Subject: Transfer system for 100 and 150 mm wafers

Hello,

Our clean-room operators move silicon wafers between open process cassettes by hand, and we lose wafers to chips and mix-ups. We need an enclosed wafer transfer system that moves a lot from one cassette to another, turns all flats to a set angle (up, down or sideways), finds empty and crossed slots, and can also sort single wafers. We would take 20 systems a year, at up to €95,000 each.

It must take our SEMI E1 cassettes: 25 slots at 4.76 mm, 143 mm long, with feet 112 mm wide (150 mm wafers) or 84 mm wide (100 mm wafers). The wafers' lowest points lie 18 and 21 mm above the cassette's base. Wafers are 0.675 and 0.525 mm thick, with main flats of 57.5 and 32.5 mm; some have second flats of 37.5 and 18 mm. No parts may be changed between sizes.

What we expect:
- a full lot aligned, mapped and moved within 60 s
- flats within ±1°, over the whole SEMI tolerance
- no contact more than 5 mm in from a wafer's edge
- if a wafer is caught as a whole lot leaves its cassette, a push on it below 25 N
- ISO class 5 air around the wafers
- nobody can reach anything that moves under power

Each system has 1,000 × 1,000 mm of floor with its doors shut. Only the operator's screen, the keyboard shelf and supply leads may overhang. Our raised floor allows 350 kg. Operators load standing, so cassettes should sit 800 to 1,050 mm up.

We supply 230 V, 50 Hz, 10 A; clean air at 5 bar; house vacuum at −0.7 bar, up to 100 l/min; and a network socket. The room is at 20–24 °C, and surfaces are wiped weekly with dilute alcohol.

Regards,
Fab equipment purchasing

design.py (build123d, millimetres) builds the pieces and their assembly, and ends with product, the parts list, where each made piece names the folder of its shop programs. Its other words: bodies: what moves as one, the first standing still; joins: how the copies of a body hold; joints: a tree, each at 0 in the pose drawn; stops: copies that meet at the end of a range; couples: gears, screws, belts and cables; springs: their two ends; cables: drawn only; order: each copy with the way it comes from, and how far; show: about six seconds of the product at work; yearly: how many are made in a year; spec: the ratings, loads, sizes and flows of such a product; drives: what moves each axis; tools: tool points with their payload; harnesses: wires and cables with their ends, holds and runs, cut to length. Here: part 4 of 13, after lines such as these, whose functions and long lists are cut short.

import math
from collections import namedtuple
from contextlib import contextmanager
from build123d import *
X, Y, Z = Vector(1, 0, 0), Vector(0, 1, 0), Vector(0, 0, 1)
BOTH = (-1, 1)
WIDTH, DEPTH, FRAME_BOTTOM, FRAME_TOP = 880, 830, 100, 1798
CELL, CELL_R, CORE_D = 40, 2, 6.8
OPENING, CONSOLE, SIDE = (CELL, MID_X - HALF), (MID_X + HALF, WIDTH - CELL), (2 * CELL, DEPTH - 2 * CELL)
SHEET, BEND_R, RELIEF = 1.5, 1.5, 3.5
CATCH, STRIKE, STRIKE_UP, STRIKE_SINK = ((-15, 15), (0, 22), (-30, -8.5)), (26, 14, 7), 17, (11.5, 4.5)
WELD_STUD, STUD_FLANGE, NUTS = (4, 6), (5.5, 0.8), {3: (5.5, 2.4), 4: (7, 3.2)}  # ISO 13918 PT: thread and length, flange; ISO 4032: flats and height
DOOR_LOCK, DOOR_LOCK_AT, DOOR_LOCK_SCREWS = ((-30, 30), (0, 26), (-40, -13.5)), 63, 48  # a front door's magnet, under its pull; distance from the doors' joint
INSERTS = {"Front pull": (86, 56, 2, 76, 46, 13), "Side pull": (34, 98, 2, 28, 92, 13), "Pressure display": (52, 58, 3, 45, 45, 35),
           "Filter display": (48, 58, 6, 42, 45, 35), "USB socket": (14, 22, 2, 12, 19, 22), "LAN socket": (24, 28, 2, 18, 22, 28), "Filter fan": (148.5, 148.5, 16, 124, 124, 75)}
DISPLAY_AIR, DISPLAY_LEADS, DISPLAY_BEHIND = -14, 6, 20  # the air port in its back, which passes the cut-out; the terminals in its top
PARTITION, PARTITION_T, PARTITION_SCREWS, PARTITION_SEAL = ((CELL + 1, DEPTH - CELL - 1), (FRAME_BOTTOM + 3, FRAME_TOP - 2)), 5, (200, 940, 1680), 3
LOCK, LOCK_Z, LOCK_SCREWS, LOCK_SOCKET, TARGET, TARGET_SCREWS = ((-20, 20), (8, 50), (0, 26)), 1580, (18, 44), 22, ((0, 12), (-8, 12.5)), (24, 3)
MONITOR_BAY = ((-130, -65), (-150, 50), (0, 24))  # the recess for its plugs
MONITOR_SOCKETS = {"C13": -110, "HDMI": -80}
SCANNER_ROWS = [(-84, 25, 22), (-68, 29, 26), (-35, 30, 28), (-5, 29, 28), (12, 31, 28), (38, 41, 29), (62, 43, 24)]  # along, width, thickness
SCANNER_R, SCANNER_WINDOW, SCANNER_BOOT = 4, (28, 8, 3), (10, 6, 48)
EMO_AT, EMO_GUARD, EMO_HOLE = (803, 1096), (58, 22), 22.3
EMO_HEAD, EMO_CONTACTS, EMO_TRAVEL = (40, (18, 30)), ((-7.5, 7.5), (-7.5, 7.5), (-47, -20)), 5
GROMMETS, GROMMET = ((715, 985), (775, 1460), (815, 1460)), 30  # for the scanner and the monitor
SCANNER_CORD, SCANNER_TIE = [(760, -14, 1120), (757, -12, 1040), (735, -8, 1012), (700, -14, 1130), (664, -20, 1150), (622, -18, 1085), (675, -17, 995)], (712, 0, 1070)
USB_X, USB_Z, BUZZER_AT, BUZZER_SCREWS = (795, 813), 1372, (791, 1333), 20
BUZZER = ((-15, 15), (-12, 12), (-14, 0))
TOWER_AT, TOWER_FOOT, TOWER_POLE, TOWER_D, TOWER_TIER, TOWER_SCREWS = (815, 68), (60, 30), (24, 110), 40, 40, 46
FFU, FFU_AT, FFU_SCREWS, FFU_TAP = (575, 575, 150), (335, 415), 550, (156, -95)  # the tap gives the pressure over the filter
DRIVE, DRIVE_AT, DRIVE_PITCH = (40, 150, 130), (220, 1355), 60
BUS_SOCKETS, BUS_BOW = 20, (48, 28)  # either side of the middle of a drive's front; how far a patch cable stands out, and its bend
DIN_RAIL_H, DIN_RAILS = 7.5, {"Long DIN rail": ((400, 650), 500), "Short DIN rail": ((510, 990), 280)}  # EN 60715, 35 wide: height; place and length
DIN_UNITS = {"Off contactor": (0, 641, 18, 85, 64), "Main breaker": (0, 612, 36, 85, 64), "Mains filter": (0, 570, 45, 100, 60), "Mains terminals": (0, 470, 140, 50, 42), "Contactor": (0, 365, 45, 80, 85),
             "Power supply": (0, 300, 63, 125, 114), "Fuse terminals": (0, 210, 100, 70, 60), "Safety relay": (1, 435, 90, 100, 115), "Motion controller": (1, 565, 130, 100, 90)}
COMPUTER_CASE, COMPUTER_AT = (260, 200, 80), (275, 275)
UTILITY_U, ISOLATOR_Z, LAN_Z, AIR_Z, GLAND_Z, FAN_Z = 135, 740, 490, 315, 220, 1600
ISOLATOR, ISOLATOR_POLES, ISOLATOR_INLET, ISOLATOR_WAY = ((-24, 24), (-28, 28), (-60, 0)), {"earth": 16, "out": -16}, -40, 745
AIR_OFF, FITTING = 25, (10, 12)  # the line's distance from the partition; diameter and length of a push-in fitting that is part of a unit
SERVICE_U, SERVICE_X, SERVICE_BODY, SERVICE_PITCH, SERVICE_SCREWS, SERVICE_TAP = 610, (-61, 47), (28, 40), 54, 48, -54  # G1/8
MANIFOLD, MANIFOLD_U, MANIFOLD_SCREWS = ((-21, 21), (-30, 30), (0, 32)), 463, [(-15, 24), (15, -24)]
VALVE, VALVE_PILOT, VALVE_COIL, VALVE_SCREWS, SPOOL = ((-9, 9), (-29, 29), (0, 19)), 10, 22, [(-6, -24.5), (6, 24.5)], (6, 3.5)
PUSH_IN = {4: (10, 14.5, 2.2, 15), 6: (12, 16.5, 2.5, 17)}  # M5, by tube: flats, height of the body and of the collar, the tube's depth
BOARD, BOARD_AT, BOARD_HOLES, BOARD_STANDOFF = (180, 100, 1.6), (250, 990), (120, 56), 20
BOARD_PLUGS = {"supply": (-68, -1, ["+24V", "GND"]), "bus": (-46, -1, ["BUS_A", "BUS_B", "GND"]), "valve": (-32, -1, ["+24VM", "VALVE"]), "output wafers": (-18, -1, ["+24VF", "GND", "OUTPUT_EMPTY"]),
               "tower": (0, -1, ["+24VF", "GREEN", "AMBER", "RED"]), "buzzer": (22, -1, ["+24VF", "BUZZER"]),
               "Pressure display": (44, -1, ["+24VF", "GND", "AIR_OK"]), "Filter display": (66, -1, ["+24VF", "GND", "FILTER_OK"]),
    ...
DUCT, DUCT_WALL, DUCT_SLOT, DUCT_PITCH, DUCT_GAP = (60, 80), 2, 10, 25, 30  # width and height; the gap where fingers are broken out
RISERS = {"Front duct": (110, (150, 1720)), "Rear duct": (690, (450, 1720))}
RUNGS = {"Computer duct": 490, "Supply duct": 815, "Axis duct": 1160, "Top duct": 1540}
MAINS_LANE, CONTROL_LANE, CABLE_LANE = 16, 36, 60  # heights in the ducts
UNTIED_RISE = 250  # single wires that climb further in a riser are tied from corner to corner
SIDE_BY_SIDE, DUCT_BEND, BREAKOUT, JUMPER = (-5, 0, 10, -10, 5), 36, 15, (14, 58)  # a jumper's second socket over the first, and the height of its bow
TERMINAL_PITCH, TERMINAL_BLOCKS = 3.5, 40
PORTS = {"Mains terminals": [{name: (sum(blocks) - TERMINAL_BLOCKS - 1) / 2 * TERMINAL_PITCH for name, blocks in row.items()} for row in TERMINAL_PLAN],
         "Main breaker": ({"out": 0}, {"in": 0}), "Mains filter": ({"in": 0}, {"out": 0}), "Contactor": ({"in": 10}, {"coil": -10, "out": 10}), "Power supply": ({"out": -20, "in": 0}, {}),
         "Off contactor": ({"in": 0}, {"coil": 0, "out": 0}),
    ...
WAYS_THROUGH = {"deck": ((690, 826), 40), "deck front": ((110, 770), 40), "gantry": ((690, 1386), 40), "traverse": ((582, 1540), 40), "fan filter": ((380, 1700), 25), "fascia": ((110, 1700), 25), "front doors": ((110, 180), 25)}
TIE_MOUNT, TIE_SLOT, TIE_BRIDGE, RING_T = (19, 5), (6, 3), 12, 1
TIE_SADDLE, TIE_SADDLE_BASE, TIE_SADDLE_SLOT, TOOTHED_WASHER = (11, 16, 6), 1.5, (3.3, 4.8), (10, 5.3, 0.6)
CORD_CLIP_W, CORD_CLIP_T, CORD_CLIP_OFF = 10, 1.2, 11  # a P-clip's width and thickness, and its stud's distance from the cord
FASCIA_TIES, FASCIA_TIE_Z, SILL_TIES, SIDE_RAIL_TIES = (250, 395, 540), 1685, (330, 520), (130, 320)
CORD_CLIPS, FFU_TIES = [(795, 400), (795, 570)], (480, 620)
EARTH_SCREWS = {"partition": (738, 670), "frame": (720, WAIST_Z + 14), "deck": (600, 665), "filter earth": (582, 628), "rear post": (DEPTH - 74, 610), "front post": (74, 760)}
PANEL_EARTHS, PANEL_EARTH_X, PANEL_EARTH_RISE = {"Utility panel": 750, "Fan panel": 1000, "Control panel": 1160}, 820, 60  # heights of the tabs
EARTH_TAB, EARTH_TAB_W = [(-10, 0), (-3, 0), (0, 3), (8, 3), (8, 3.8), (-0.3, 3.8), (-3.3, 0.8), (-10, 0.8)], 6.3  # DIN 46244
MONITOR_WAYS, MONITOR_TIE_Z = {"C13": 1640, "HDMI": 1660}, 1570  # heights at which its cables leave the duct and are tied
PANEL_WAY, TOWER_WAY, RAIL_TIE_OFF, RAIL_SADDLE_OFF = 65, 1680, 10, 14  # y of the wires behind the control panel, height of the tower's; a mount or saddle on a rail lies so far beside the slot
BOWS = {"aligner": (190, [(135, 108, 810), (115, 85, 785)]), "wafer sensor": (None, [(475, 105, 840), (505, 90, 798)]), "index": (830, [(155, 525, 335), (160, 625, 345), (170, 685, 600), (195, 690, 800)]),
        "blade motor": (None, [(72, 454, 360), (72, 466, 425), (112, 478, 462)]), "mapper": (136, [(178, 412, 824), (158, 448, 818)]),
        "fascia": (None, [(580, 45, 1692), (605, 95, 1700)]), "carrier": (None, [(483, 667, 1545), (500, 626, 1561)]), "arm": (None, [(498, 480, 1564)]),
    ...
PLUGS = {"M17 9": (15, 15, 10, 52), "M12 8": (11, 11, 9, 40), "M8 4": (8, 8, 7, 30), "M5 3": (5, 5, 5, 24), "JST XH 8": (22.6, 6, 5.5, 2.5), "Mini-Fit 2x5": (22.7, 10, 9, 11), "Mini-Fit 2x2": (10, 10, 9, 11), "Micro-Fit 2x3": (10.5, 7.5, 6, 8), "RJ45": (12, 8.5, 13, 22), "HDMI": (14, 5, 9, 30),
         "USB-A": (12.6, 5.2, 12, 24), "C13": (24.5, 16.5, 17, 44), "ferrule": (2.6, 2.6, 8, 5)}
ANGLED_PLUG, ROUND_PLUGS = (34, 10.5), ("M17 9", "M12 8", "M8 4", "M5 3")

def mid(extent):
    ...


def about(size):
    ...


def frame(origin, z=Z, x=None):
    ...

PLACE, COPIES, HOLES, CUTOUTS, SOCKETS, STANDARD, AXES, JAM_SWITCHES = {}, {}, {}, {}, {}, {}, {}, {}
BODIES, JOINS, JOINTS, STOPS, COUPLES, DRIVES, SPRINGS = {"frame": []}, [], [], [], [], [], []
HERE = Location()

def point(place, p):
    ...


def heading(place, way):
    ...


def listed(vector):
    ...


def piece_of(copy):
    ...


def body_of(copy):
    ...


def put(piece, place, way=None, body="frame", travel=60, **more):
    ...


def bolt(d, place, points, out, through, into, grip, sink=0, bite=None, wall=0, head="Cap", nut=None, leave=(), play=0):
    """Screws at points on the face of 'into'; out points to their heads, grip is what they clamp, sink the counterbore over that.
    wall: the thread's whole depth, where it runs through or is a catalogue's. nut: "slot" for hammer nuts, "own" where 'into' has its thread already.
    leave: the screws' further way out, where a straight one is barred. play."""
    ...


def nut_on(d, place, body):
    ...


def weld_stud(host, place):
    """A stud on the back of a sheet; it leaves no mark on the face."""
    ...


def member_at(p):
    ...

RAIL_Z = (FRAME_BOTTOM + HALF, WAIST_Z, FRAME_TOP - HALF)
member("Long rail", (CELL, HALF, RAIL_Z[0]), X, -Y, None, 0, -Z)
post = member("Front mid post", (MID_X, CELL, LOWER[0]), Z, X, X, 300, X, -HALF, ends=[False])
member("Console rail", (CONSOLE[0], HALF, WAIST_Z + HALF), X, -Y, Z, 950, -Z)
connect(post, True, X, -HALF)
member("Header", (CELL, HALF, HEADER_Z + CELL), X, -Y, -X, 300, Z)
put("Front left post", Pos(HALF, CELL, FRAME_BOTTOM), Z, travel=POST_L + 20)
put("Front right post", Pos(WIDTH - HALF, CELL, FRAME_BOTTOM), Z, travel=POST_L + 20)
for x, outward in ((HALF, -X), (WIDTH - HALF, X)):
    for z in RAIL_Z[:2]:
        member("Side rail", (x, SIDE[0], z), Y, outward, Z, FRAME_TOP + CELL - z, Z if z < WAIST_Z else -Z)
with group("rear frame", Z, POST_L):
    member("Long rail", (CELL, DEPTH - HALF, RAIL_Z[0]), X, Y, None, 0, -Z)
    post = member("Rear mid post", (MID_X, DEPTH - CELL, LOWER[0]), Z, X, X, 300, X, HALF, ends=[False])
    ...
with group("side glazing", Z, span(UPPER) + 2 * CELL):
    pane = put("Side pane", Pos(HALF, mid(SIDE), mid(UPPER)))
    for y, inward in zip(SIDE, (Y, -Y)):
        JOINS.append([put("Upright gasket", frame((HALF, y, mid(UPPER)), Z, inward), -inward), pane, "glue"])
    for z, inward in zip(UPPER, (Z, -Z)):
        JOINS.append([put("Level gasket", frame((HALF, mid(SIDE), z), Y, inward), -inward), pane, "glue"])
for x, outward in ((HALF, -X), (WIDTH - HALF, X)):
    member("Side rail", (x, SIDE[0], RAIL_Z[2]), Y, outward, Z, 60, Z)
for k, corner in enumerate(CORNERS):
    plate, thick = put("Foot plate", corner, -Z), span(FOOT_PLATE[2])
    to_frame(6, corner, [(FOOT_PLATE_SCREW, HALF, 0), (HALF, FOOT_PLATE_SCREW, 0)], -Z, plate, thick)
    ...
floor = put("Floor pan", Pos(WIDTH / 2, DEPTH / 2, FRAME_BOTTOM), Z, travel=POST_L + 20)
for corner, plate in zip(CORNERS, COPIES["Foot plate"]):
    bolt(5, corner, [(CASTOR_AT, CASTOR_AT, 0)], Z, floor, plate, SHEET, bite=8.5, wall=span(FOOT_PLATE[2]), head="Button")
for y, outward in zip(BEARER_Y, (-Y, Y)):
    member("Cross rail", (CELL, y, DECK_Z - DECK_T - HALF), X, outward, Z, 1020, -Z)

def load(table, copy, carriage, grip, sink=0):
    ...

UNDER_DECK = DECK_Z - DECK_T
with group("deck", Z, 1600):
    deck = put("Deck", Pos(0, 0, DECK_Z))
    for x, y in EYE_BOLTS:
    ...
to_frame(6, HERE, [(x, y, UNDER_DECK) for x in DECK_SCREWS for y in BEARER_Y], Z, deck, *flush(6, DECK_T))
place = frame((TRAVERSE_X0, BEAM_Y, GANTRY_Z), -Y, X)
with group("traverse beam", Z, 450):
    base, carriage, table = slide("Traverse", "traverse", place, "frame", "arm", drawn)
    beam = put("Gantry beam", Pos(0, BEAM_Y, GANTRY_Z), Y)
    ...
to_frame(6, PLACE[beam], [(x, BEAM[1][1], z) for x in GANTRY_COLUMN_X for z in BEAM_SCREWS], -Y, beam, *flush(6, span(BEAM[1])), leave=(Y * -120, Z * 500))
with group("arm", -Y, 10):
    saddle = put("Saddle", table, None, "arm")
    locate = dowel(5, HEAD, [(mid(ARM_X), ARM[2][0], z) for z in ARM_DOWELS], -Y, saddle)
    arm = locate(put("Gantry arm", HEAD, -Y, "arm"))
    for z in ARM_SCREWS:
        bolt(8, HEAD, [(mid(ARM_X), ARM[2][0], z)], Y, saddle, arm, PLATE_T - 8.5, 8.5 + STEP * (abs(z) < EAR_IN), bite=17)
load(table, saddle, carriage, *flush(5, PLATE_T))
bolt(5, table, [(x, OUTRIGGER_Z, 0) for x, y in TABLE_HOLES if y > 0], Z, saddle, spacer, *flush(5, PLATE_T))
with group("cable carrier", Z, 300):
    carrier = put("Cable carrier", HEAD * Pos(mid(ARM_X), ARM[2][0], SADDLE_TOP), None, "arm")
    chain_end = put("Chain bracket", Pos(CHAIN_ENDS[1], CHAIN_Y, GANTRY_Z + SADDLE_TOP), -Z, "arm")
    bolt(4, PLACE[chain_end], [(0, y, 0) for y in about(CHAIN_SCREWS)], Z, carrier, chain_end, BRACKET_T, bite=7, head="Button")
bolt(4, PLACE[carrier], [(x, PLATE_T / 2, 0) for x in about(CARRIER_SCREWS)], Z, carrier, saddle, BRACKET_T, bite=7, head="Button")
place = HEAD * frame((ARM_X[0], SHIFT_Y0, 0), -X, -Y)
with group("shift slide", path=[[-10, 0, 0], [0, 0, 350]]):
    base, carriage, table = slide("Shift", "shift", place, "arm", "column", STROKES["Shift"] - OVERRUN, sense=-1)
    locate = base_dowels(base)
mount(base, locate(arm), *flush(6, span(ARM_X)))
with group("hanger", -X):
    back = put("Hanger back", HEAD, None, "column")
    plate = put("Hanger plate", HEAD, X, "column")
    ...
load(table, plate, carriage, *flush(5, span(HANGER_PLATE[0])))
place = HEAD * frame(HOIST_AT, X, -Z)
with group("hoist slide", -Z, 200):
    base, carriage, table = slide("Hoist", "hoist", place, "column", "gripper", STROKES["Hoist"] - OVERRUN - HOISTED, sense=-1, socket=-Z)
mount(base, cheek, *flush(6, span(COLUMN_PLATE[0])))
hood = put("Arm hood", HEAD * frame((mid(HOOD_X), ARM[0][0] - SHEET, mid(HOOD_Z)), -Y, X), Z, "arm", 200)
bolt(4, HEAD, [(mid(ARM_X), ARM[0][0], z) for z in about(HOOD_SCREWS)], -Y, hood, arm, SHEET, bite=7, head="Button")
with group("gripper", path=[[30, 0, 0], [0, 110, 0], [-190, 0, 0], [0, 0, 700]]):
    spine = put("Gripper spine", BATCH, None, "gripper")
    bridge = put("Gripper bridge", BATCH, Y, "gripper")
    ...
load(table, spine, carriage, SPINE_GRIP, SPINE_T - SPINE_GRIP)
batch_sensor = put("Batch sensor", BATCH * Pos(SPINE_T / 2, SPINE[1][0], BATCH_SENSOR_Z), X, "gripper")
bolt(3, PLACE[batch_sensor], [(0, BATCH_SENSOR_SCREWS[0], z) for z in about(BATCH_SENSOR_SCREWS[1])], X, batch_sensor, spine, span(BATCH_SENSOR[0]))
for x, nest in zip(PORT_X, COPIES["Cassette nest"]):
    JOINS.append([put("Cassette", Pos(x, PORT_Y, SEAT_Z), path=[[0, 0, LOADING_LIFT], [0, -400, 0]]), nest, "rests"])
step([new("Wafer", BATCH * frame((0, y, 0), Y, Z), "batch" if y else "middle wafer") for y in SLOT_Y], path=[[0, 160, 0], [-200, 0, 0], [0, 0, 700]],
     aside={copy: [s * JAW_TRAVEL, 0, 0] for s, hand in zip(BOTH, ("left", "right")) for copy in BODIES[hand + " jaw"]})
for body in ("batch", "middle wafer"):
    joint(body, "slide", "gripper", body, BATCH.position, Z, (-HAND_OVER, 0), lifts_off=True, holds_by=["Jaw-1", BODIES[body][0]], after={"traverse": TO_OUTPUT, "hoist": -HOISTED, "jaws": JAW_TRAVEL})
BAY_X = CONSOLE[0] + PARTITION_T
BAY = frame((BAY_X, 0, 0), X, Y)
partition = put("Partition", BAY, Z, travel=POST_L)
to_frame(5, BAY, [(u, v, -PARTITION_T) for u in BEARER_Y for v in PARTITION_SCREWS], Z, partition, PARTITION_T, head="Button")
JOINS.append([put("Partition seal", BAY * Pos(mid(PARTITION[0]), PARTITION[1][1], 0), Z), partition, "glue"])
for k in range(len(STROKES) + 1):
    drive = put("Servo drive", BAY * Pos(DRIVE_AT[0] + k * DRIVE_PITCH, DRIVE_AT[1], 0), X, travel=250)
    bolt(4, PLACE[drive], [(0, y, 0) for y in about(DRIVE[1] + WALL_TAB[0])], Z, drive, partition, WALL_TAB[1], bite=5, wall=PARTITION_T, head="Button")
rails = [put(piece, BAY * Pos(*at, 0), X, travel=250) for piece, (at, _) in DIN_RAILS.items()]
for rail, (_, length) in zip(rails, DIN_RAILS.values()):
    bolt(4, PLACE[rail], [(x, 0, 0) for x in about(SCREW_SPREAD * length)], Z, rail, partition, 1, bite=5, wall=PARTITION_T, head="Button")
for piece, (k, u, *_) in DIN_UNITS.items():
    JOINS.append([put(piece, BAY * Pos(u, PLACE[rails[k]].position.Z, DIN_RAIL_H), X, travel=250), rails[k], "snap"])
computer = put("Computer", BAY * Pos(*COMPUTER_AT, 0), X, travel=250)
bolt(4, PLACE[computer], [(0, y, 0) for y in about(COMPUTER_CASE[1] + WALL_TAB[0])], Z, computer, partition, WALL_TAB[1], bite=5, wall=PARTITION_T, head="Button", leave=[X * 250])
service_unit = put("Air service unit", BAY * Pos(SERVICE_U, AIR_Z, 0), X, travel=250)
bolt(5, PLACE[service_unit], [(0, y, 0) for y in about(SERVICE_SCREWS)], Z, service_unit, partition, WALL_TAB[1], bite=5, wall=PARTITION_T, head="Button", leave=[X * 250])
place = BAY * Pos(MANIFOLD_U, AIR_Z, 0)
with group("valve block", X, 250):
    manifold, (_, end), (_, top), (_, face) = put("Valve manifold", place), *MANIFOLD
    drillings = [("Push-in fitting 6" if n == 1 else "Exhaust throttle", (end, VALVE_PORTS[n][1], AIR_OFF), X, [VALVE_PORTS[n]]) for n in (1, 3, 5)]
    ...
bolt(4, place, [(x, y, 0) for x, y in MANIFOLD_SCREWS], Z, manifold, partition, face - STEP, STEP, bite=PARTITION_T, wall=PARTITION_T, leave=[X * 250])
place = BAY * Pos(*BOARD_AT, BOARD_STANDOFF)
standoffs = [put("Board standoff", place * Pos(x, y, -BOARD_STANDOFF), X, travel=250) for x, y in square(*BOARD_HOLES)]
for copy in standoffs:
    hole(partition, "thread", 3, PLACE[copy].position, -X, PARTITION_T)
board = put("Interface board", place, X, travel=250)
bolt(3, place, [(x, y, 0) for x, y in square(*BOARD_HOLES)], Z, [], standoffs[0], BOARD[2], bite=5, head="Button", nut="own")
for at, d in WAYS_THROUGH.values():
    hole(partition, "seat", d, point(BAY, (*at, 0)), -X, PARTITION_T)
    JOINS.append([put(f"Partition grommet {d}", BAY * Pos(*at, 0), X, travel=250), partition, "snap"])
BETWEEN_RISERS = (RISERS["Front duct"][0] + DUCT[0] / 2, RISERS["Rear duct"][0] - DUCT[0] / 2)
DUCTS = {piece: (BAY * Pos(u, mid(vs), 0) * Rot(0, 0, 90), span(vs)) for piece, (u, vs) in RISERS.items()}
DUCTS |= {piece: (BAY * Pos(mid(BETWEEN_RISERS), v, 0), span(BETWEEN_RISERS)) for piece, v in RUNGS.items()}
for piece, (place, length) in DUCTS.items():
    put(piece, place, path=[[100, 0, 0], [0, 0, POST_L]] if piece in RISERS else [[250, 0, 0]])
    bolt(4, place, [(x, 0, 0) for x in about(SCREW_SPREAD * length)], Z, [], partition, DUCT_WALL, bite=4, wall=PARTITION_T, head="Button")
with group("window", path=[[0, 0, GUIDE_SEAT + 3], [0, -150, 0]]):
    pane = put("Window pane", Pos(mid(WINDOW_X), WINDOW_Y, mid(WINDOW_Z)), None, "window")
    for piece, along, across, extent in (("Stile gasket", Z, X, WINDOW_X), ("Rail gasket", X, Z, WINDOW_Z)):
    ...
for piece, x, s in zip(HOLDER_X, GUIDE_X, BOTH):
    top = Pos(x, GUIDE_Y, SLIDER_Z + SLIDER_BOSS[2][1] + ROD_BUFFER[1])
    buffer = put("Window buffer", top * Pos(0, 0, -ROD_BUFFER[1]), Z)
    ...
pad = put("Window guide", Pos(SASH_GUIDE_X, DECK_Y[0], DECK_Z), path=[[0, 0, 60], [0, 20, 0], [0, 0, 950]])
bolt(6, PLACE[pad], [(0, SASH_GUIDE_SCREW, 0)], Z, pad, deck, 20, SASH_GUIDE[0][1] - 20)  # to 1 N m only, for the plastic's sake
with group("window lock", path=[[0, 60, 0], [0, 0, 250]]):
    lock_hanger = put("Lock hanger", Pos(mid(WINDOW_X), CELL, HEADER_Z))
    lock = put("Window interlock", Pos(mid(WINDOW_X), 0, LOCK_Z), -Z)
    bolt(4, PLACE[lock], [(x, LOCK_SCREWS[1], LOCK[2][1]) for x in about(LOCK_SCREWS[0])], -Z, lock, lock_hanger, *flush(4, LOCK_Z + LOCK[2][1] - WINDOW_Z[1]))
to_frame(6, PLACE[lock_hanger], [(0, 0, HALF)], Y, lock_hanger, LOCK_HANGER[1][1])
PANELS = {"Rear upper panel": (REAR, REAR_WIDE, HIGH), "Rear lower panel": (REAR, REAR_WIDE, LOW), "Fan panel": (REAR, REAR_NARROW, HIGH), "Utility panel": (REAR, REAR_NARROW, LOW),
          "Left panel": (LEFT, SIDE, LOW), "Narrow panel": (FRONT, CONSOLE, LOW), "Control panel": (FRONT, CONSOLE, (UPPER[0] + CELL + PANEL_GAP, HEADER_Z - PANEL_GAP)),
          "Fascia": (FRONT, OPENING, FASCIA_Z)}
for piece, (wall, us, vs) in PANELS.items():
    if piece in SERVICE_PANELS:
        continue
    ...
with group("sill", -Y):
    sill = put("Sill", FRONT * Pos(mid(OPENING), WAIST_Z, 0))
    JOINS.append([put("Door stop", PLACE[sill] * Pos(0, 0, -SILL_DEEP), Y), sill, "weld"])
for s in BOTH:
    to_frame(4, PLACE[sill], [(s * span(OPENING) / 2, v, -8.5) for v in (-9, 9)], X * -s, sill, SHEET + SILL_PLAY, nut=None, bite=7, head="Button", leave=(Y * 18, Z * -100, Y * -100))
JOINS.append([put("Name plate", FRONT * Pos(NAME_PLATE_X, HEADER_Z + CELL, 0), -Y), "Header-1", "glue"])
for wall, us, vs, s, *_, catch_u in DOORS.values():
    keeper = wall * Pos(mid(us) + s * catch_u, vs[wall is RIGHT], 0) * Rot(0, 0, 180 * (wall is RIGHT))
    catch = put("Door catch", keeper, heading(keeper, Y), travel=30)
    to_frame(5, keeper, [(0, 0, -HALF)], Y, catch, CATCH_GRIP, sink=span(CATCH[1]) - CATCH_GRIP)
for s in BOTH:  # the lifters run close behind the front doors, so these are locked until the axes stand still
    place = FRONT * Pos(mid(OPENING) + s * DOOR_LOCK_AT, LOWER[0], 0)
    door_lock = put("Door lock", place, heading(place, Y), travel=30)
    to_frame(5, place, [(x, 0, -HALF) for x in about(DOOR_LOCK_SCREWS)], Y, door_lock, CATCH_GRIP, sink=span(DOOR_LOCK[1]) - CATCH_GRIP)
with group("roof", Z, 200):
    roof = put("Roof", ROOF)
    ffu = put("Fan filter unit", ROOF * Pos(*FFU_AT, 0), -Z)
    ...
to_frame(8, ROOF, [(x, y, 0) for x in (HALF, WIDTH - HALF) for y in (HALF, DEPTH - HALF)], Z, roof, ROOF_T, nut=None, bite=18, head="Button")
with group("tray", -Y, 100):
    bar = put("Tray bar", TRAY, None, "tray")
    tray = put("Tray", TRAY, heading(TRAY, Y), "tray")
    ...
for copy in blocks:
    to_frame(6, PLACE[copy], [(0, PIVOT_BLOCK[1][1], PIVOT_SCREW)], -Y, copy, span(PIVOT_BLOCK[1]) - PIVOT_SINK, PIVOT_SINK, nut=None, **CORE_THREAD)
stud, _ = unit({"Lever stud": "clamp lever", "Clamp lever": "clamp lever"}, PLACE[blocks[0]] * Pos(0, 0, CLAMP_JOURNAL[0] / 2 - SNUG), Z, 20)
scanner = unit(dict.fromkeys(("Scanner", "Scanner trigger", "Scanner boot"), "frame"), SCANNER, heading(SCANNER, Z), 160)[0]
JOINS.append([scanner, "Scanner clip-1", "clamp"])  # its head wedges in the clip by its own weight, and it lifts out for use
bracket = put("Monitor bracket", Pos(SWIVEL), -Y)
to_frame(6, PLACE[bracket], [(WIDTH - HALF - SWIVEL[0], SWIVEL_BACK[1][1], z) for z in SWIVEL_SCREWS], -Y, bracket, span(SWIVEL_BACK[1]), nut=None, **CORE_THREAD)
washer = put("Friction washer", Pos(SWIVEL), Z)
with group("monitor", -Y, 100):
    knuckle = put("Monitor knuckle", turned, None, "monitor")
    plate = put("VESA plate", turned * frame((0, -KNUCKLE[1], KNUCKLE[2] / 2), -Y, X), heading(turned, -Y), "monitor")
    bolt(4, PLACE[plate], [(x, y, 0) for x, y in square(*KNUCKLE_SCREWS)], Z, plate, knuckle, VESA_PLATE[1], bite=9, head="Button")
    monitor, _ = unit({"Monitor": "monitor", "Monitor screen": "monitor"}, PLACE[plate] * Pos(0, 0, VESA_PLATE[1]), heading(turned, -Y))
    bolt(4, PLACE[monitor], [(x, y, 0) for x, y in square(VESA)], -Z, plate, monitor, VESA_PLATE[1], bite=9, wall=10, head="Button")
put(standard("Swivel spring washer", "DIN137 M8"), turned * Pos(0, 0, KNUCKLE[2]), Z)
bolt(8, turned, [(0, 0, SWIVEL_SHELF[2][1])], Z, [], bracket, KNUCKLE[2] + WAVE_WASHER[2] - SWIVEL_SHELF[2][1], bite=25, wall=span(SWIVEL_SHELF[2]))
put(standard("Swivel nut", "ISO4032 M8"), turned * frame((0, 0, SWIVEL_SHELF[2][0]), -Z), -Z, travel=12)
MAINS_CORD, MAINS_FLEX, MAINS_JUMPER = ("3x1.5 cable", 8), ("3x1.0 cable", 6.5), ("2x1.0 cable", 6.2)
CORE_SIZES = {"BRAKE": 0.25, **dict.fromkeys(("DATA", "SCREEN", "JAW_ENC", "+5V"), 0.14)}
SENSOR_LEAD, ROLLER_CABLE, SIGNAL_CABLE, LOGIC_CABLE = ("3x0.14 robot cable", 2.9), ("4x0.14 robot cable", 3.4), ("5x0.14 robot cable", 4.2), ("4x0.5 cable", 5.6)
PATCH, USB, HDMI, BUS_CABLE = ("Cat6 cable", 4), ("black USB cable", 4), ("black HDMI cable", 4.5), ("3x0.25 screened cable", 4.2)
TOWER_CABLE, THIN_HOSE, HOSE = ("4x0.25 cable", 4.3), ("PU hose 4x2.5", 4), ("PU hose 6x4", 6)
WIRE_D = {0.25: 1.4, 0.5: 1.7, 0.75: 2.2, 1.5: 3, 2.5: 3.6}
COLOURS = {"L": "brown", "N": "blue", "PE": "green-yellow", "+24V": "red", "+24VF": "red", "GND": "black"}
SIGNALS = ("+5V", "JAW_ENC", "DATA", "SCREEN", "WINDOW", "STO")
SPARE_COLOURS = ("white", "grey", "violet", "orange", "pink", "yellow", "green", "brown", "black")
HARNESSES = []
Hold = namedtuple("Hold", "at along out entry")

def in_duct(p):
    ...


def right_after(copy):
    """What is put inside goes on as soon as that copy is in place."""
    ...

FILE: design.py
class Loom:
    """The wiring of one service. Its ways join ends, ties and points into a tree, and each wire takes the way between its two ends."""

    def __init__(self, name, lane=None, riser=None, bundled=False, aside=0):
        self.name, self.lane, self.riser, self.bundled, self.aside, self.chain = name, lane, RISERS.get(riser), bundled, aside, None
        self.ends, self.holds, self.pins, self.lengths, self.corners = {}, {}, {}, {}, {}
        self.links, self.wires, self.cables, self.loads = [], [], [], []
        if riser:
            self.way(*map(self.level, self.riser[1]))

    def level(self, v, u=None):
        """The point of this harness's lane in its riser, or along a rung."""
        return point(BAY, (u or self.riser[0], v, self.lane))

    def way(self, *stations, loop=None):
        """loop: the free length, where the way crosses a joint."""
        nodes = [s if isinstance(s, str) else tuple(round(v, 1) for v in s) for s in stations]
        self.links += zip(nodes, nodes[1:])
        self.lengths[frozenset((nodes[0], nodes[-1]))] = loop
        return nodes[0]

    def bow(self, start, name, end):
        return self.way(start, *BOWS[name][1], end, loop=BOWS[name][0])

    def hold(self, at, along, out=Vector(), **entry):
        name = f"hold {len(self.holds) + 1}"
        self.holds[name] = Hold(Vector(at), along, out, entry)
        return name

    def mount(self, host, at, out, along, after=None):
        """A tie on a mount, which is stuck on as soon as its host, or the copy named, is in place."""
        with right_after(after or host):
            copy = put("Tie mount", frame(at, out, along), out, body_of(host), 20)
        JOINS.append([copy, host, "glue"])
        return self.hold(Vector(at) + out * TIE_MOUNT[1], along, out, tie=copy)

    def saddle(self, host, at, out, along, **more):
        """A tie on a screwed saddle, where cables hang or move."""
        with right_after(host):
            copy = put("Tie saddle", frame(at, out, along), out, body_of(host), 20)
            bolt(3, HERE, [at], out, copy, host, TIE_SADDLE_BASE, bite=5, head="Button", **more)
        return self.hold(Vector(at) + out * TIE_SADDLE[2], along, out, tie=copy)

    def clip(self, kind, host, at, out, along):
        """A P-clip on a stud, which grips a mains cord."""
        place = frame(at, out, along)
        with right_after(host):
            weld_stud(host, place * Pos(0, CORD_CLIP_OFF, 0))
            copy = put(f"Cord clip {kind[1]}", place, out, travel=15)
            nut_on(WELD_STUD[0], place * Pos(0, CORD_CLIP_OFF, 2 * CORD_CLIP_T), "frame")
        return self.hold(Vector(at) + out * (kind[1] / 2 + CORD_CLIP_T), along, by=copy)

    def end(self, copy, name, by, at, out, *onward, row=None, **more):
        """An end, given in its copy's frame, and its way to the rest."""
        place, name = PLACE[copy] * frame(at, out, row), f"{copy} {name}".strip()
        self.ends[name] = Hold(place.position, heading(place, Z), place, {**({} if by == "open" else {"on": copy}), "by": by, "at": listed(place.position), "out": listed(heading(place, Z)), "row": listed(heading(place, X)),
                                                                         **({"pitch": TERMINAL_PITCH} if by in ("ferrule", "screw") else {}), **more})
        return self.way(name, *onward)

    def splice(self, name, at, along, body="frame"):
        """Where the leads of a slide's three sensors go on as one cable."""
        self.ends[name + " splice"] = Hold(Vector(at), along, None, {"by": "splice", "at": listed(at), "along": listed(along), "body": body})
        return name + " splice"

    def to_rung(self, name):
        """Leads an end to the next level duct. A bundle's cables leave it between two drives, before they come to their ends."""
        at, out = self.ends[name][:2]
        v = min((v for v in RUNGS.values() if (v - at.Z) * out.Z > 0), key=lambda v: abs(v - at.Z))
        if not self.bundled:
            return self.way(name, self.level(v, at.Y), self.level(v))
        u = min((DRIVE_AT[0] + (k - 0.5) * DRIVE_PITCH for k in range(len(AXES) + 1)), key=lambda u: (math.copysign(1, self.riser[0] - at.Y) * (u - at.Y) - BREAKOUT) % DEPTH)
        return self.way(name, self.level(v - out.Z * (DUCT[0] / 2 + BREAKOUT), at.Y), self.level(v, u), self.level(v))

    def port(self, copy, name, by="ferrule", over=0, **more):
        """An end in the lower or upper face of a unit in the bay."""
        piece = piece_of(copy)
        high = (DIN_UNITS.get(piece) or (COMPUTER_CASE if piece == "Computer" else DRIVE))[-2]
        side, x = next((side, row[name]) for side, row in zip(BOTH, PORTS[piece]) if name in row)
        return self.to_rung(self.end(copy, name, by, (x, side * high / 2, BAY_X + self.lane + over - PLACE[copy].position.X), Y * side, row=X, **more))

    def jumpers(self, kind, drives, name, nets, amps):
        """Cables from drive to drive. Gives the first drive's inlet."""
        inlets = [self.port(drive, name) for drive in drives]
        for drive, inlet in zip(drives, inlets[1:]):
            outlet = self.port(drive, name + " onward", over=JUMPER[0])
            self.cable(kind, self.way(outlet, (self.ends[outlet].at + self.ends[inlet].at) / 2 + Z * JUMPER[1], inlet), inlet, nets, amps)
        return inlets[0]

    def plug(self, name):
        """An end on the interface board, and its nets."""
        x, side, nets = BOARD_PLUGS[name]
        self.ends["board " + name] = Hold(point(PLACE[board], (x, side * (BOARD[1] / 2 + 10), 5)), Z * side, None, {"board": board, "ref": f"J{list(BOARD_PLUGS).index(name) + 1}", "fitted_in_place": True, "keyed": "coding pins"})
        return self.to_rung("board " + name), nets

    def earth(self, host, at, out, leaves, *onward, **more):
        """A ring under a screw of its own. The toothed washer below it cuts through the anodising."""
        put("Toothed washer", frame(at, out), path=[listed(move) for move in (out * 10, *more["leave"])])
        screw, = bolt(5, HERE, [at], out, [], host, RING_T + TOOTHED_WASHER[2], bite=more.get("wall", 7), head="Button", **more)
        at = Vector(at) + out * TOOTHED_WASHER[2]
        back = PLACE[screw].inverse()
        return self.end(screw, "earth", "ring M5", point(back, at), heading(back, leaves), *onward, row=Z)

    def tab(self, host, place, *onward):
        """An earth tab, welded to a sheet and masked from its paint."""
        with right_after(host):
            copy = put("Earth tab", place, heading(place, Z), body_of(host))
        JOINS.append([copy, host, "weld"])
        return self.end(copy, "", "spade 6.3", (EARTH_TAB[3][0], 0, mid([z for _, z in EARTH_TAB[3:5]])), X, *onward, row=Y)

    def cores(self, a, b, nets, amps):
        for k, net in enumerate(nets):
            pins = [self.pins.setdefault(end, {}) for end in (a, b)]
            size = next((f" {mm2} mm2" for start, mm2 in CORE_SIZES.items() if net.startswith(start)), "")
            yield net, *(str(p.setdefault(net, len(p) + 1)) for p in pins), COLOURS.get(net.split()[0], SPARE_COLOURS[k]) + size, 0 if net == "PE" else 0.05 if net.startswith(SIGNALS) else amps

    def wire(self, a, b, nets, mm2, amps):
        for net, first, second, colour, load in self.cores(a, b, nets, amps):
            self.wires.append([net, f"{a}.{first}", f"{b}.{second}", f"{mm2} mm2 {colour}", load])
            self.loads.append((a, b, WIRE_D[mm2], False))

    def cable(self, kind, a, b, nets=(), amps=0.05, tied=()):
        """tied: the heights of the riser's corners beside which a cable that runs alone is tied."""
        self.corners[a, b] = tied
        self.cables.append({"kind": kind[0], "d": kind[1], "from": a, "to": b, **({"cores": list(map(list, self.cores(a, b, nets, amps)))} if nets else {})})
        self.loads.append((a, b, kind[1], True))

    def path(self, a, b):
        points, near = {n for link in self.links for n in link if isinstance(n, tuple)}, {}
        for p, q in self.links:
            line = sorted((n for n in points if math.dist(p, n) + math.dist(n, q) < math.dist(p, q) + 0.001), key=lambda n: math.dist(p, n)) if {p, q} <= points else (p, q)
            for m, n in zip(line, line[1:]):
                near.setdefault(m, []).append(n)
                near.setdefault(n, []).append(m)
        paths, reached = {a: [a]}, [a]
        for p in reached:
            reached += [q for q in near[p] if q not in paths and paths.setdefault(q, paths[p] + [q])]
        return paths[b]

    def tie_corner(self, path, v):
        """Leads a path along the riser's inner wall at one corner, where it is tied to a mount on a finger."""
        (u, vs), rise = self.riser, [n for n in path if isinstance(n, tuple) and in_duct(n) in RISERS]
        corner, other = sorted((rise[0], rise[-1]), key=lambda n: abs(n[2] - v))
        wall, near_v = u + DUCT[0] / 2 - DUCT_WALL, v + math.copysign(DUCT[0], other[2] - v)
        finger = mid(vs) + ((near_v - mid(vs)) // DUCT_PITCH + 0.5) * DUCT_PITCH
        stations = [(corner[0], wall - TIE_MOUNT[1] - DUCT_WALL, corner[2]), self.mount(in_duct(corner) + "-1", (corner[0], wall, finger), -Y, Z)]
        path = [n for n in path if n == corner or n not in rise or abs(n[2] - finger) > 2 * DUCT[0]]
        k = path.index(corner)
        return path[:k] + stations[::1 if corner == rise[0] else -1] + path[k + 1:]

    def finish(self):
        """Connections that share an end or a tie make one harness; the others lie singly in the ducts."""
        sets = []
        for a, b, *load in self.loads:
            path = self.path(a, b)
            shares = lambda members: any(n in other for other, _ in members for n in path if isinstance(n, str))
            sets = [s for s in sets if not shares(s)] + [sum(filter(shares, sets), []) + [(path, load)]]
        for members in sets:
            near, aside = {}, self.aside if self.bundled else SIDE_BY_SIDE[len(HARNESSES) % len(SIDE_BY_SIDE)]
            for path, load in members:
                path = [(n[0], n[1] + aside * (in_duct(n) in RISERS), n[2] + aside * (n[2] in RUNGS.values())) if isinstance(n, tuple) and in_duct(n) else n for n in path]
                for v in self.corners.get((path[0], path[-1]), ()):
                    path = self.tie_corner(path, v)
                for p, q in [*zip(path, path[1:]), *zip(path[1:], path)]:
                    near.setdefault(p, {}).setdefault(q, []).append(load)
            self.harness(near)

    def harness(self, near):
        """near: for each station its neighbours, with the wires and cables that go to each."""
        across = lambda loads: math.hypot(*(d for d, _ in loads)) * (1.2 if len(loads) > 1 else 1)
        spot = {p: Vector(p) for p in near if isinstance(p, tuple)}
        spot |= {n: h.at + h.out * max(map(across, near[n].values())) / 2 for n, h in self.holds.items() if n in near}
        ways = {n: h.along for n, h in (self.holds | self.ends).items()}
        ends = {n: end for n, end in self.ends.items() if n in near}
        for n, (at, out, place, entry) in ends.items():
            kind = entry.get("by")
            spot[n] = at + out * PLUGS.get(kind, [0])[-1]
            if "exit" in entry:
                ways[n] = Vector(entry["exit"])
                spot[n] = at + out * ANGLED_PLUG[0] + ways[n] * ANGLED_PLUG[1]
            if kind in PLUGS or kind == "fitting":
                own = PLACE[entry["on"]].inverse() * place
                SOCKETS.setdefault(piece_of(entry["on"]), {})[tuple(listed(own.position))] = (own, kind, len(self.pins[n]) if n in self.pins else across(*near[n].values()))
        tied = lambda p, q: sum(jacket or isinstance(q, tuple) and abs(p[2] - q[2]) > UNTIED_RISE for _, jacket in near[p][q]) > 1
        corner = lambda p: len({in_duct(q) for q in near[p] if isinstance(q, tuple)} - {None}) > 1 and any(tied(p, q) for q in near[p])
        names = {p: p if isinstance(p, str) else f"branch {k}" for k, p in enumerate(p for p in near if isinstance(p, str) or len(near[p]) > 2 or corner(p) and in_duct(p) in RISERS)}
        holds = {n: {**h.entry, "at": listed(spot[n]), "along": listed(h.along)} for n, h in self.holds.items() if n in near}
        holds |= {n: {"at": list(p), "along": listed((spot[max(near[p], key=lambda q: (isinstance(q, tuple), across(near[p][q])))] - spot[p]).normalized())} for p, n in names.items() if p != n}
        runs, done = [], set()
        for path in ([p, q] for p in names for q in near[p] if (p, q) not in done):
            while path[-1] not in names:
                path += [q for q in near[path[-1]] if q != path[-2]]
            done.add((path[-1], path[-2]))
            runs.append(self.run([names[path[0]], names[path[-1]]], [spot[p] for p in path], ways, near[path[0]][path[1]]))
        HARNESSES.append({"name": f"W{len(HARNESSES) + 1} {self.name}", "ends": {n: end.entry for n, end in ends.items()}, "holds": holds, "runs": runs,
                          "wires": [w for w in self.wires if w[1].rpartition(".")[0] in ends], "cables": [c for c in self.cables if c["from"] in ends]})

    def run(self, ends, line, ways, loads):
        """Single wires and whatever lies in a duct are dressed along the points; a free cable is as long as the fair curve through them."""
        if set(ends) == self.chain:
            return {"via": [ends[0], self.lengths[frozenset(ends)], ends[1]], "chain": True}
        line = [line[0], *(b for a, b, c in zip(line, line[1:], line[2:]) if (b - a).get_angle(c - b) > 1), line[-1]]
        lies = {}
        for a, b in zip(line, line[1:]):
            for k in range(10):
                duct = in_duct(a + (b - a) * (k + 0.5) / 10)
                lies[duct] = lies.get(duct, 0) + (b - a).length / 10
            for piece, (place, length) in DUCTS.items():
                p, q = point(place.inverse(), a), point(place.inverse(), b)
                for wall in (y for y in about(DUCT[0]) if (p.Y - y) * (q.Y - y) < 0):
                    gap = p + (q - p) * (wall - p.Y) / (q.Y - p.Y)
                    if abs(gap.X) < length / 2 and 0 < gap.Z < DUCT[1] + 10:
                        CUTOUTS.setdefault(piece, set()).add((round(gap.X), wall))
        duct, loop, springy = max(lies, key=lies.get), self.lengths.get(frozenset(ends)), any(jacket for _, jacket in loads)
        more = {"dressed": True, "in": duct + "-1"} if duct and lies[duct] > (0.57 if springy else 0.52) * sum(lies.values()) else {} if loop or springy else {"dressed": True}
        chords = [(line[1] - line[0]).normalized(), (line[-1] - line[-2]).normalized()]
        tangents = [ways[n] * math.copysign(1, ways[n].dot(chord)) if n in ways else chord for n, chord in zip(ends, chords)]
        if not more and any(map(in_duct, line[1:-1])):  # from duct to duct, round the corners
            line[1:-1] = [p for a, b, c in zip(line, line[1:], line[2:]) for p in ([b + (n - b) * min(0.45, DUCT_BEND / (n - b).length) for n in (a, c)] if in_duct(b) else [b])]
            loop = loop or round(sum((b - a).length for a, b in zip(line, line[1:])) + 2 * len(line[1:-1]))
        length = 0 if more else loop or math.ceil(Edge.make_spline(line, tangents).length * 1.003 - 0.2) + 3 * any(n not in ways for n in ends)
        bundled = len(loads) > 1 and (duct in RISERS if more else any(n in self.holds for n in ends))
        cover = {"cover": "spiral" if self.lengths.get(frozenset(ends)) else "ties"} if bundled else {}
        return {"via": [ends[0], length, *map(listed, line[1:-1]), ends[1]], **more, **cover}


DRIVE_UNITS, TERMINALS, FUSES, RELAY, CONTROLLER = COPIES["Servo drive"], "Mains terminals-1", "Fuse terminals-1", "Safety relay-1", "Motion controller-1"
DRIVE_OF, LABELLED = dict(zip(AXES, DRIVE_UNITS)), {"fitted_in_place": True, "keyed": "a label with the axis's name"}
PANEL, DC = "Control panel-1", ["+24V", "GND"]


def live(stage, earth=False):
    return [f"L {stage}", f"N {stage}"] + ["PE"] * earth


def through(name, behind=0):
    """A point on the axis of one of the partition's grommets."""
    return point(BAY, (*WAYS_THROUGH[name][0], -behind))


def to_monitor(loom, by, grommet):
    """From a socket in the monitor's recess in a hanging loop to a grommet, and on into the front duct."""
    (u, z), v = grommet, MONITOR_WAYS[by]
    on_panel = (PANEL, (u, SHEET, MONITOR_TIE_Z), Y, Z)
    inside = loom.clip(MAINS_FLEX, *on_panel) if by == "C13" else loom.mount(*on_panel, after="Buzzer-1")
    loom.way(inside, (u - 10, 20, v), loom.level(v, 60), loom.level(v, RISERS["Front duct"][0]))
    return loom.end(monitor, by, by, (MONITOR_SOCKETS[by], MONITOR_BAY[1][1], mid(MONITOR_BAY[2])), -Y, (u - 15, -45, z + 15), (u, 0, z), (u, 38, z + 35), inside, row=X)


def post_earth(loom, y, z, leaves, *onward):
    """An earth screw in the bay's face of a right-hand post."""
    at = Vector(CONSOLE[1], y, z)
    return loom.earth(member_at(at + X), at, -X, leaves, *onward, leave=[Y * math.copysign(50, DEPTH / 2 - y), X * 200])


def fitting_end(loom, copy, *onward):
    _, high, collar, _ = PUSH_IN[int(piece_of(copy)[-1])]
    return loom.end(copy, "", "fitting", (0, 0, high + collar), Z, *onward)


def display_port(loom, piece, *onward):
    return loom.end(piece + "-1", "air", "fitting", (DISPLAY_AIR, 0, -INSERTS[piece][5] - FITTING[1]), -Z, *onward)


# Mains
loom = Loom("mains", MAINS_LANE, "Rear duct")
gland = PLACE["Mains gland-1"].position
clips = [loom.clip(MAINS_CORD, "Utility panel-1", (x, DEPTH - SHEET, z), -Y, Z) for x, z in CORD_CLIPS]
cord = loom.end("Mains gland-1", "cord", "open", (0, 0, 50), -Z, loom.bow(loom.hold(gland + Y * 10, Y, by="Mains gland-1"), "cord", loom.way(*clips)))
loom.cable(MAINS_CORD, cord, loom.end("Isolator switch-1", "in", "ferrule", (0, ISOLATOR[1][0], ISOLATOR_INLET), -Y, clips[1], row=X), live("in", True), 6)
poles = [loom.end("Isolator switch-1", name, "ferrule", (0, y, ISOLATOR[2][0]), -Z, *(Vector(x, ISOLATOR_WAY, ISOLATOR_Z + y) for x in (gland.X, BAY_X + MAINS_LANE)), loom.level(ISOLATOR_Z + y), row=X)
         for name, y in ISOLATOR_POLES.items()]
loom.wire(loom.port(TERMINALS, "isolator"), poles[0], ["PE"], 1.5, 0)
loom.wire(poles[1], loom.port("Main breaker-1", "in"), live("switched"), 1.5, 6)
loom.wire(loom.port("Main breaker-1", "out"), loom.port("Mains filter-1", "in"), live("fused"), 1.5, 6)
loom.wire(loom.port("Mains filter-1", "out"), loom.port(TERMINALS, "filter"), live("bus"), 1.5, 6)
loom.wire(loom.port(TERMINALS, "supply"), loom.port("Power supply-1", "in"), live("bus", True), 1.5, 1.3)
loom.wire(loom.port(TERMINALS, "off contactor"), loom.port("Off contactor-1", "in"), live("bus"), 1.5, 4.6)
loom.wire(loom.port("Off contactor-1", "out"), loom.port(TERMINALS, "switched"), live("on"), 1.5, 4.6)
loom.wire(loom.port(TERMINALS, "contactor"), loom.port("Contactor-1", "in"), live("on"), 1.5, 4)
inlet = loom.jumpers(MAINS_JUMPER, DRIVE_UNITS[::-1], "mains", live("drives"), 3.5)
loom.wire(loom.port("Contactor-1", "out"), inlet, live("drives"), 1.5, 4)
for k, drive in enumerate(DRIVE_UNITS, 1):  # each drive, and through it its motor, has an earth wire and an earth block of its own
    loom.wire(loom.port(TERMINALS, f"drive {k}"), loom.port(drive, "earth"), ["PE"], 1.5, 0)
loom.way(loom.level(MONITOR_WAYS["C13"], RISERS["Front duct"][0]), loom.level(RUNGS["Supply duct"], RISERS["Front duct"][0]), loom.level(RUNGS["Supply duct"]))
loom.cable(MAINS_FLEX, loom.port(TERMINALS, "monitor"), to_monitor(loom, "C13", GROMMETS[1]), live("bus", True), 0.2)
loom.cable(MAINS_FLEX, loom.port(TERMINALS, "filter fan"), loom.end("Filter fan-1", "", "ferrule", (50, 50, -INSERTS["Filter fan"][5]), -Z, loom.level(FAN_Z + 50)), live("on", True), 0.1)
# The fan filter unit's own lead comes through the partition to a plug pair behind the upper doors.
v = through("fan filter").Z
ties = [loom.saddle(partition, point(BAY, (u, v, 0)), X, Y, wall=PARTITION_T) for u in FFU_TIES]
pair = [loom.end(partition, name, "Mini-Fit 2x2", (mid(FFU_TIES), v, PLUGS["Mini-Fit 2x2"][1] / 2), X * s, tie, row=Y) for name, s, tie in zip(("plug", "socket"), BOTH, ties)]
lead = loom.end(ffu, "", "lead", point(PLACE[ffu].inverse(), through("fan filter", BAY_X - FFU_AT[0] - FFU[0] / 2)), X, through("fan filter"), through("fan filter", -30) + Y * 40, ties[0])
loom.way(ties[1], loom.level(v - 30, RISERS["Rear duct"][0] - 12), loom.level(v - 120))
loom.cable(MAINS_FLEX, pair[0], lead, live("on", True), 0.5)
loom.cable(MAINS_FLEX, loom.port(TERMINALS, "fan filter unit"), pair[1], live("on", True), 0.5)
(u, v), (x, z), under_deck, on_filter, on_rear, on_front = EARTH_SCREWS.values()
lid, rung = point(BAY, (*on_filter, DIN_RAIL_H + DIN_UNITS["Mains filter"][-1])), RUNGS["Computer duct"]

earths = [loom.earth(partition, point(BAY, (u, v, 0)), X, -Z, loom.level(v - 50, u), loom.level(v - 50), wall=PARTITION_T, leave=[X * 250]),
          loom.earth("Short rail-1", (x, DEPTH - CELL, z), -Y, -X, loom.level(z, DEPTH - CELL - 4), loom.level(z), leave=[Y * -40, Z * 60, X * 200]),
          loom.earth(deck, (*under_deck, UNDER_DECK), -Z, X, through("deck", 14) - Y * 12, through("deck") - Y * 12, through("deck", -MAINS_LANE) - Y * 22, loom.level(RUNGS["Supply duct"], BETWEEN_RISERS[1] - DUCT_BEND),
                     leave=[Z * -150, X * -40, Y * -750]),
          loom.earth("Mains filter-1", lid, X, -Z, lid - Z * 50, loom.level(lid.Z - 50, lid.Y), loom.level(rung, lid.Y), loom.level(rung), leave=[X * 250]),
          post_earth(loom, *on_rear, -Z, (CONSOLE[1] - 4, on_rear[0], on_rear[1] - 50), loom.level(on_rear[1] - 50, on_rear[0]), loom.level(on_rear[1] - 50)),
          post_earth(loom, *on_front, Z, (CONSOLE[1] - 4, on_front[0], RUNGS["Supply duct"]), *(loom.level(RUNGS["Supply duct"], u) for u in (on_front[0], RISERS["Front duct"][0])))]
for earth, name in zip(earths, EARTH_SCREWS):
    loom.wire(loom.port(TERMINALS, name), earth, ["PE"], 1.5, 0)
for piece, z in PANEL_EARTHS.items():  # the panels that carry mains
    inward, top = heading(PANELS[piece][0], -Z), z + PANEL_EARTH_RISE
    at, y = Vector(PANEL_EARTH_X, PLACE[piece + "-1"].position.Y, z) + inward * SHEET, (on_front if inward.Y > 0 else on_rear)[0]
    on_post = post_earth(loom, y, top, -inward)
    loom.wire(loom.tab(piece + "-1", frame(at, inward, Z), at + inward * 4 + Z * PANEL_EARTH_RISE, Vector(CONSOLE[1] - 4, y, top) - inward * 35, on_post), on_post, ["PE"], 2.5, 0)
loom.finish()
halves = [next(h for h in HARNESSES if end in h["ends"]) for end in pair]
halves[0]["ends"][pair[0]]["mates"] = f"{halves[1]['name']}.{pair[1]}"

# 24 V, the safety loop, and the signals of the cabinet
loom = Loom("control", CONTROL_LANE, "Front duct")
loom.wire(loom.port("Power supply-1", "out"), loom.port(FUSES, "in"), DC, 1.5, 8.4)
for k, drives in enumerate((DRIVE_UNITS[:3], DRIVE_UNITS[3:]), 1):  # two brakes in each; a fuse of 2 A guards the sensors' 0.14 mm2 leads
    logic = loom.jumpers(LOGIC_CABLE, drives, "logic", [*DC, "STO1", "STO2"], 1.2)
    loom.wire(loom.port(FUSES, f"drives {k}"), logic, DC, 0.75, 1.4)
    loom.wire(loom.port(RELAY, f"torque off {k}"), logic, ["STO1", "STO2"], 0.5, 0.1)
for way, user, amps in (("computer", loom.port(computer, "supply"), 2.5), ("board", loom.plug("supply")[0], 1.5), ("relay", loom.port(RELAY, "supply"), 1.2), ("controller", loom.port(CONTROLLER, "supply"), 0.4)):
    loom.wire(loom.port(FUSES, way), user, DC, 0.75, amps)
loom.wire(loom.port(RELAY, "off contactor"), loom.port("Off contactor-1", "coil"), ["ON_COIL", "GND"], 0.5, 0.1)
loom.wire(loom.port(RELAY, "contactor"), loom.port("Contactor-1", "coil"), ["COIL", "GND", "MIRROR1", "MIRROR2"], 0.5, 0.2)
loom.wire(loom.port(RELAY, "motor supply"), *loom.plug("motor supply"), 0.5, 1.2)
loom.wire(loom.port(RELAY, "controller"), loom.port(CONTROLLER, "relay"), ["SAFE", "RESET_REQUEST", "UNLOCK"], 0.5, 0.01)
loom.cable(BUS_CABLE, loom.port(CONTROLLER, "serial"), *loom.plug("bus"))
coil = loom.end(valve, "", "lead", (0, VALVE[1][1] + VALVE_PILOT + VALVE_COIL, CONTROL_LANE - MANIFOLD[2][1]), Y)
loom.wire(loom.to_rung(coil), *loom.plug("valve"), 0.25, 0.05)
behind_panel = lambda x, z: (Vector(x, PANEL_WAY, z), loom.level(z, PANEL_WAY), loom.level(z))
button = loom.end("Emergency stop body-1", "", "screw", (0, 0, EMO_CONTACTS[2][0]), -Z, *behind_panel(*EMO_AT), row=X, pitch=TERMINAL_PITCH)
loom.wire(button, loom.port(RELAY, "stop button"), ["STOP11", "STOP12", "STOP21", "STOP22"], 0.5, 0.05)
loom.wire(loom.end("Buzzer-1", "", "lead", (0, 0, BUZZER[2][0]), -Z, *behind_panel(*BUZZER_AT)), *loom.plug("buzzer"), 0.25, 0.05)
loom.cable(TOWER_CABLE, loom.end("Tower pole-1", "", "screw", (0, 0, TOWER_FOOT[1] / 2), -Z, (*TOWER_AT, TOWER_WAY), loom.level(TOWER_WAY, TOWER_AT[1]), loom.level(TOWER_WAY)), *loom.plug("tower"), 0.15)
fascia = [loom.mount("Fascia-1", (x, SHEET, FASCIA_TIE_Z), Y, X) for x in FASCIA_TIES]
loom.way(*fascia)
loom.bow(fascia[-1], "fascia", loom.way(through("fascia", 12), loom.level(through("fascia").Z)))
for piece, tie in (("Pressure display", fascia[0]), ("Filter display", fascia[2])):
    loom.cable(SENSOR_LEAD, loom.end(piece + "-1", "", "ferrule", (DISPLAY_LEADS, INSERTS[piece][4] / 2, -DISPLAY_BEHIND), Y, tie), *loom.plug(piece))
tap = loom.end(service_unit, "tap", "fitting", (SERVICE_TAP, SERVICE_BODY[0] / 2 + FITTING[1], AIR_OFF), Y)
loom.cable(THIN_HOSE, loom.to_rung(tap), display_port(loom, "Pressure display", *BOWS["display"][1], fascia[0]), tied=[RUNGS["Computer duct"]])
loom.cable(SIGNAL_CABLE, loom.end("Window interlock-1", "", "M12 8", (0, LOCK_SOCKET, LOCK[2][1]), Z, fascia[1]), loom.port(RELAY, "window"), [*DC, "LOCK", "WINDOW1", "WINDOW2"], 0.25)
ties = [loom.mount("Long rail-1", (x, CELL, RAIL_Z[0] + RAIL_TIE_OFF), Y, X, floor) for x in SILL_TIES]
loom.way(*ties, through("front doors", 40), loom.level(through("front doors").Z))
for rail, middle in zip(("Side rail-4", "Side rail-6"), RAIL_Z[1:]):
    z, v = middle - RAIL_TIE_OFF, min(middle, RISERS["Front duct"][1][1]) - RAIL_TIE_OFF
    near, far = (loom.mount(rail, (WIDTH - CELL, y, z), -X, Y, floor) for y in SIDE_RAIL_TIES)
    loom.way(far, near, (WIDTH - CELL - 8, PANEL_WAY, z), loom.level(v, PANEL_WAY), loom.level(v))
    ties += [far, far]
for k, name in enumerate(("FRONT", "LOWER", "UPPER")):  # two channels, each through both switches of a pair of doors
    switches = [loom.end(catch, "", "screw", (0, mid(CATCH[1]), CATCH[2][0]), -Z, point(PLACE[catch], (0, mid(CATCH[1]), CATCH[2][0] - 20)), tie) for catch, tie in [*zip(COPIES["Door catch"], ties)][2 * k:2 * k + 2]]
    series = [loom.port(RELAY, name.lower() + " doors"), *switches]
    if name == "FRONT":  # the locks' monitors lie in the same loop; their coils are fed from lock to lock
        terminals = Vector(0, mid(DOOR_LOCK[1]), DOOR_LOCK[2][0])
        locks = [loom.end(copy, "", "screw", terminals, -Z, point(PLACE[copy], terminals - Z * 20), tie, row=X) for copy, tie in zip(COPIES["Door lock"], ties)]
        for n, (a, b) in enumerate(zip([series[0], *locks], locks)):
            loom.wire(a, b, [f"FRONT_LOCK{n + 1}{pole}" for pole in "+-"], 0.25, 0.42)
        series += locks
    for n, (a, b) in enumerate(zip(series, series[1:] + series)):
        loom.wire(a, b, [f"{name}_DOORS{channel}{n + 1}" for channel in (1, 2)], 0.25, 0.01)
loom.finish()

# Data
loom = Loom("data", CABLE_LANE, "Front duct")
loom.cable(PATCH, loom.port(computer, "factory", "RJ45"), loom.end("LAN socket-1", "", "RJ45", (0, 0, -INSERTS["LAN socket"][5]), -Z, loom.level(LAN_Z, 725), loom.level(LAN_Z), row=X))
loom.cable(PATCH, loom.port(computer, "controller", "RJ45"), loom.port(CONTROLLER, "computer", "RJ45"), tied=[RUNGS["Computer duct"], RUNGS["Supply duct"]])
loom.cable(HDMI, loom.port(computer, "monitor", "HDMI"), to_monitor(loom, "HDMI", GROMMETS[2]))
for k, socket in enumerate(COPIES["USB socket"]):
    v = USB_Z - 100 - 40 * k
    behind = loom.end(socket, "", "USB-A", (0, 0, -INSERTS["USB socket"][5]), -Z, (USB_X[k] - 5, 78, USB_Z - 30), (760, 45, v + 15), loom.level(v, 70), loom.level(v), row=Y)
    loom.cable(USB, loom.port(computer, f"USB {k + 1}", "USB-A"), behind)
u, v = GROMMETS[0]
boot = loom.end("Scanner boot-1", "", "lead", (0, -SCANNER_ROWS[0][2] / 2, SCANNER_ROWS[0][0] - SCANNER_BOOT[2]), -Z, *SCANNER_CORD[:3], loom.mount(PANEL, SCANNER_TIE, -Y, Z, after="Buzzer-1"), *SCANNER_CORD[3:], (u, 0, v), loom.level(v, 60), loom.level(v))
loom.cable(USB, loom.port(computer, "scanner", "USB-A"), boot, tied=[v])
for k, (a, b) in enumerate(zip([CONTROLLER, *DRIVE_UNITS[::-1]], DRIVE_UNITS[::-1])):
    out, back = (0, BUS_SOCKETS, DRIVE[2] if k else DIN_UNITS["Motion controller"][-1]), (0, -BUS_SOCKETS, DRIVE[2])
    p, q = point(PLACE[a], out) + X * BUS_BOW[0], point(PLACE[b], back) + X * BUS_BOW[0]
    bow = (p + (q - p).normalized() * BUS_BOW[1], q + (p - q).normalized() * BUS_BOW[1])
    loom.cable(PATCH, first := loom.end(a, "bus out", "RJ45", out, Z, row=X), loom.end(b, "bus in", "RJ45", back, Z, *bow[::-1], first, row=X))
loom.finish()

# Air, as far as the valves; and the tube that brings the filter's pressure to its display
loom = Loom("air")
outlet, inlet = (loom.end(service_unit, name, "fitting", (x + s * FITTING[1], 0, AIR_OFF), X * s) for name, x, s in zip(("out", "in"), SERVICE_X, BOTH))
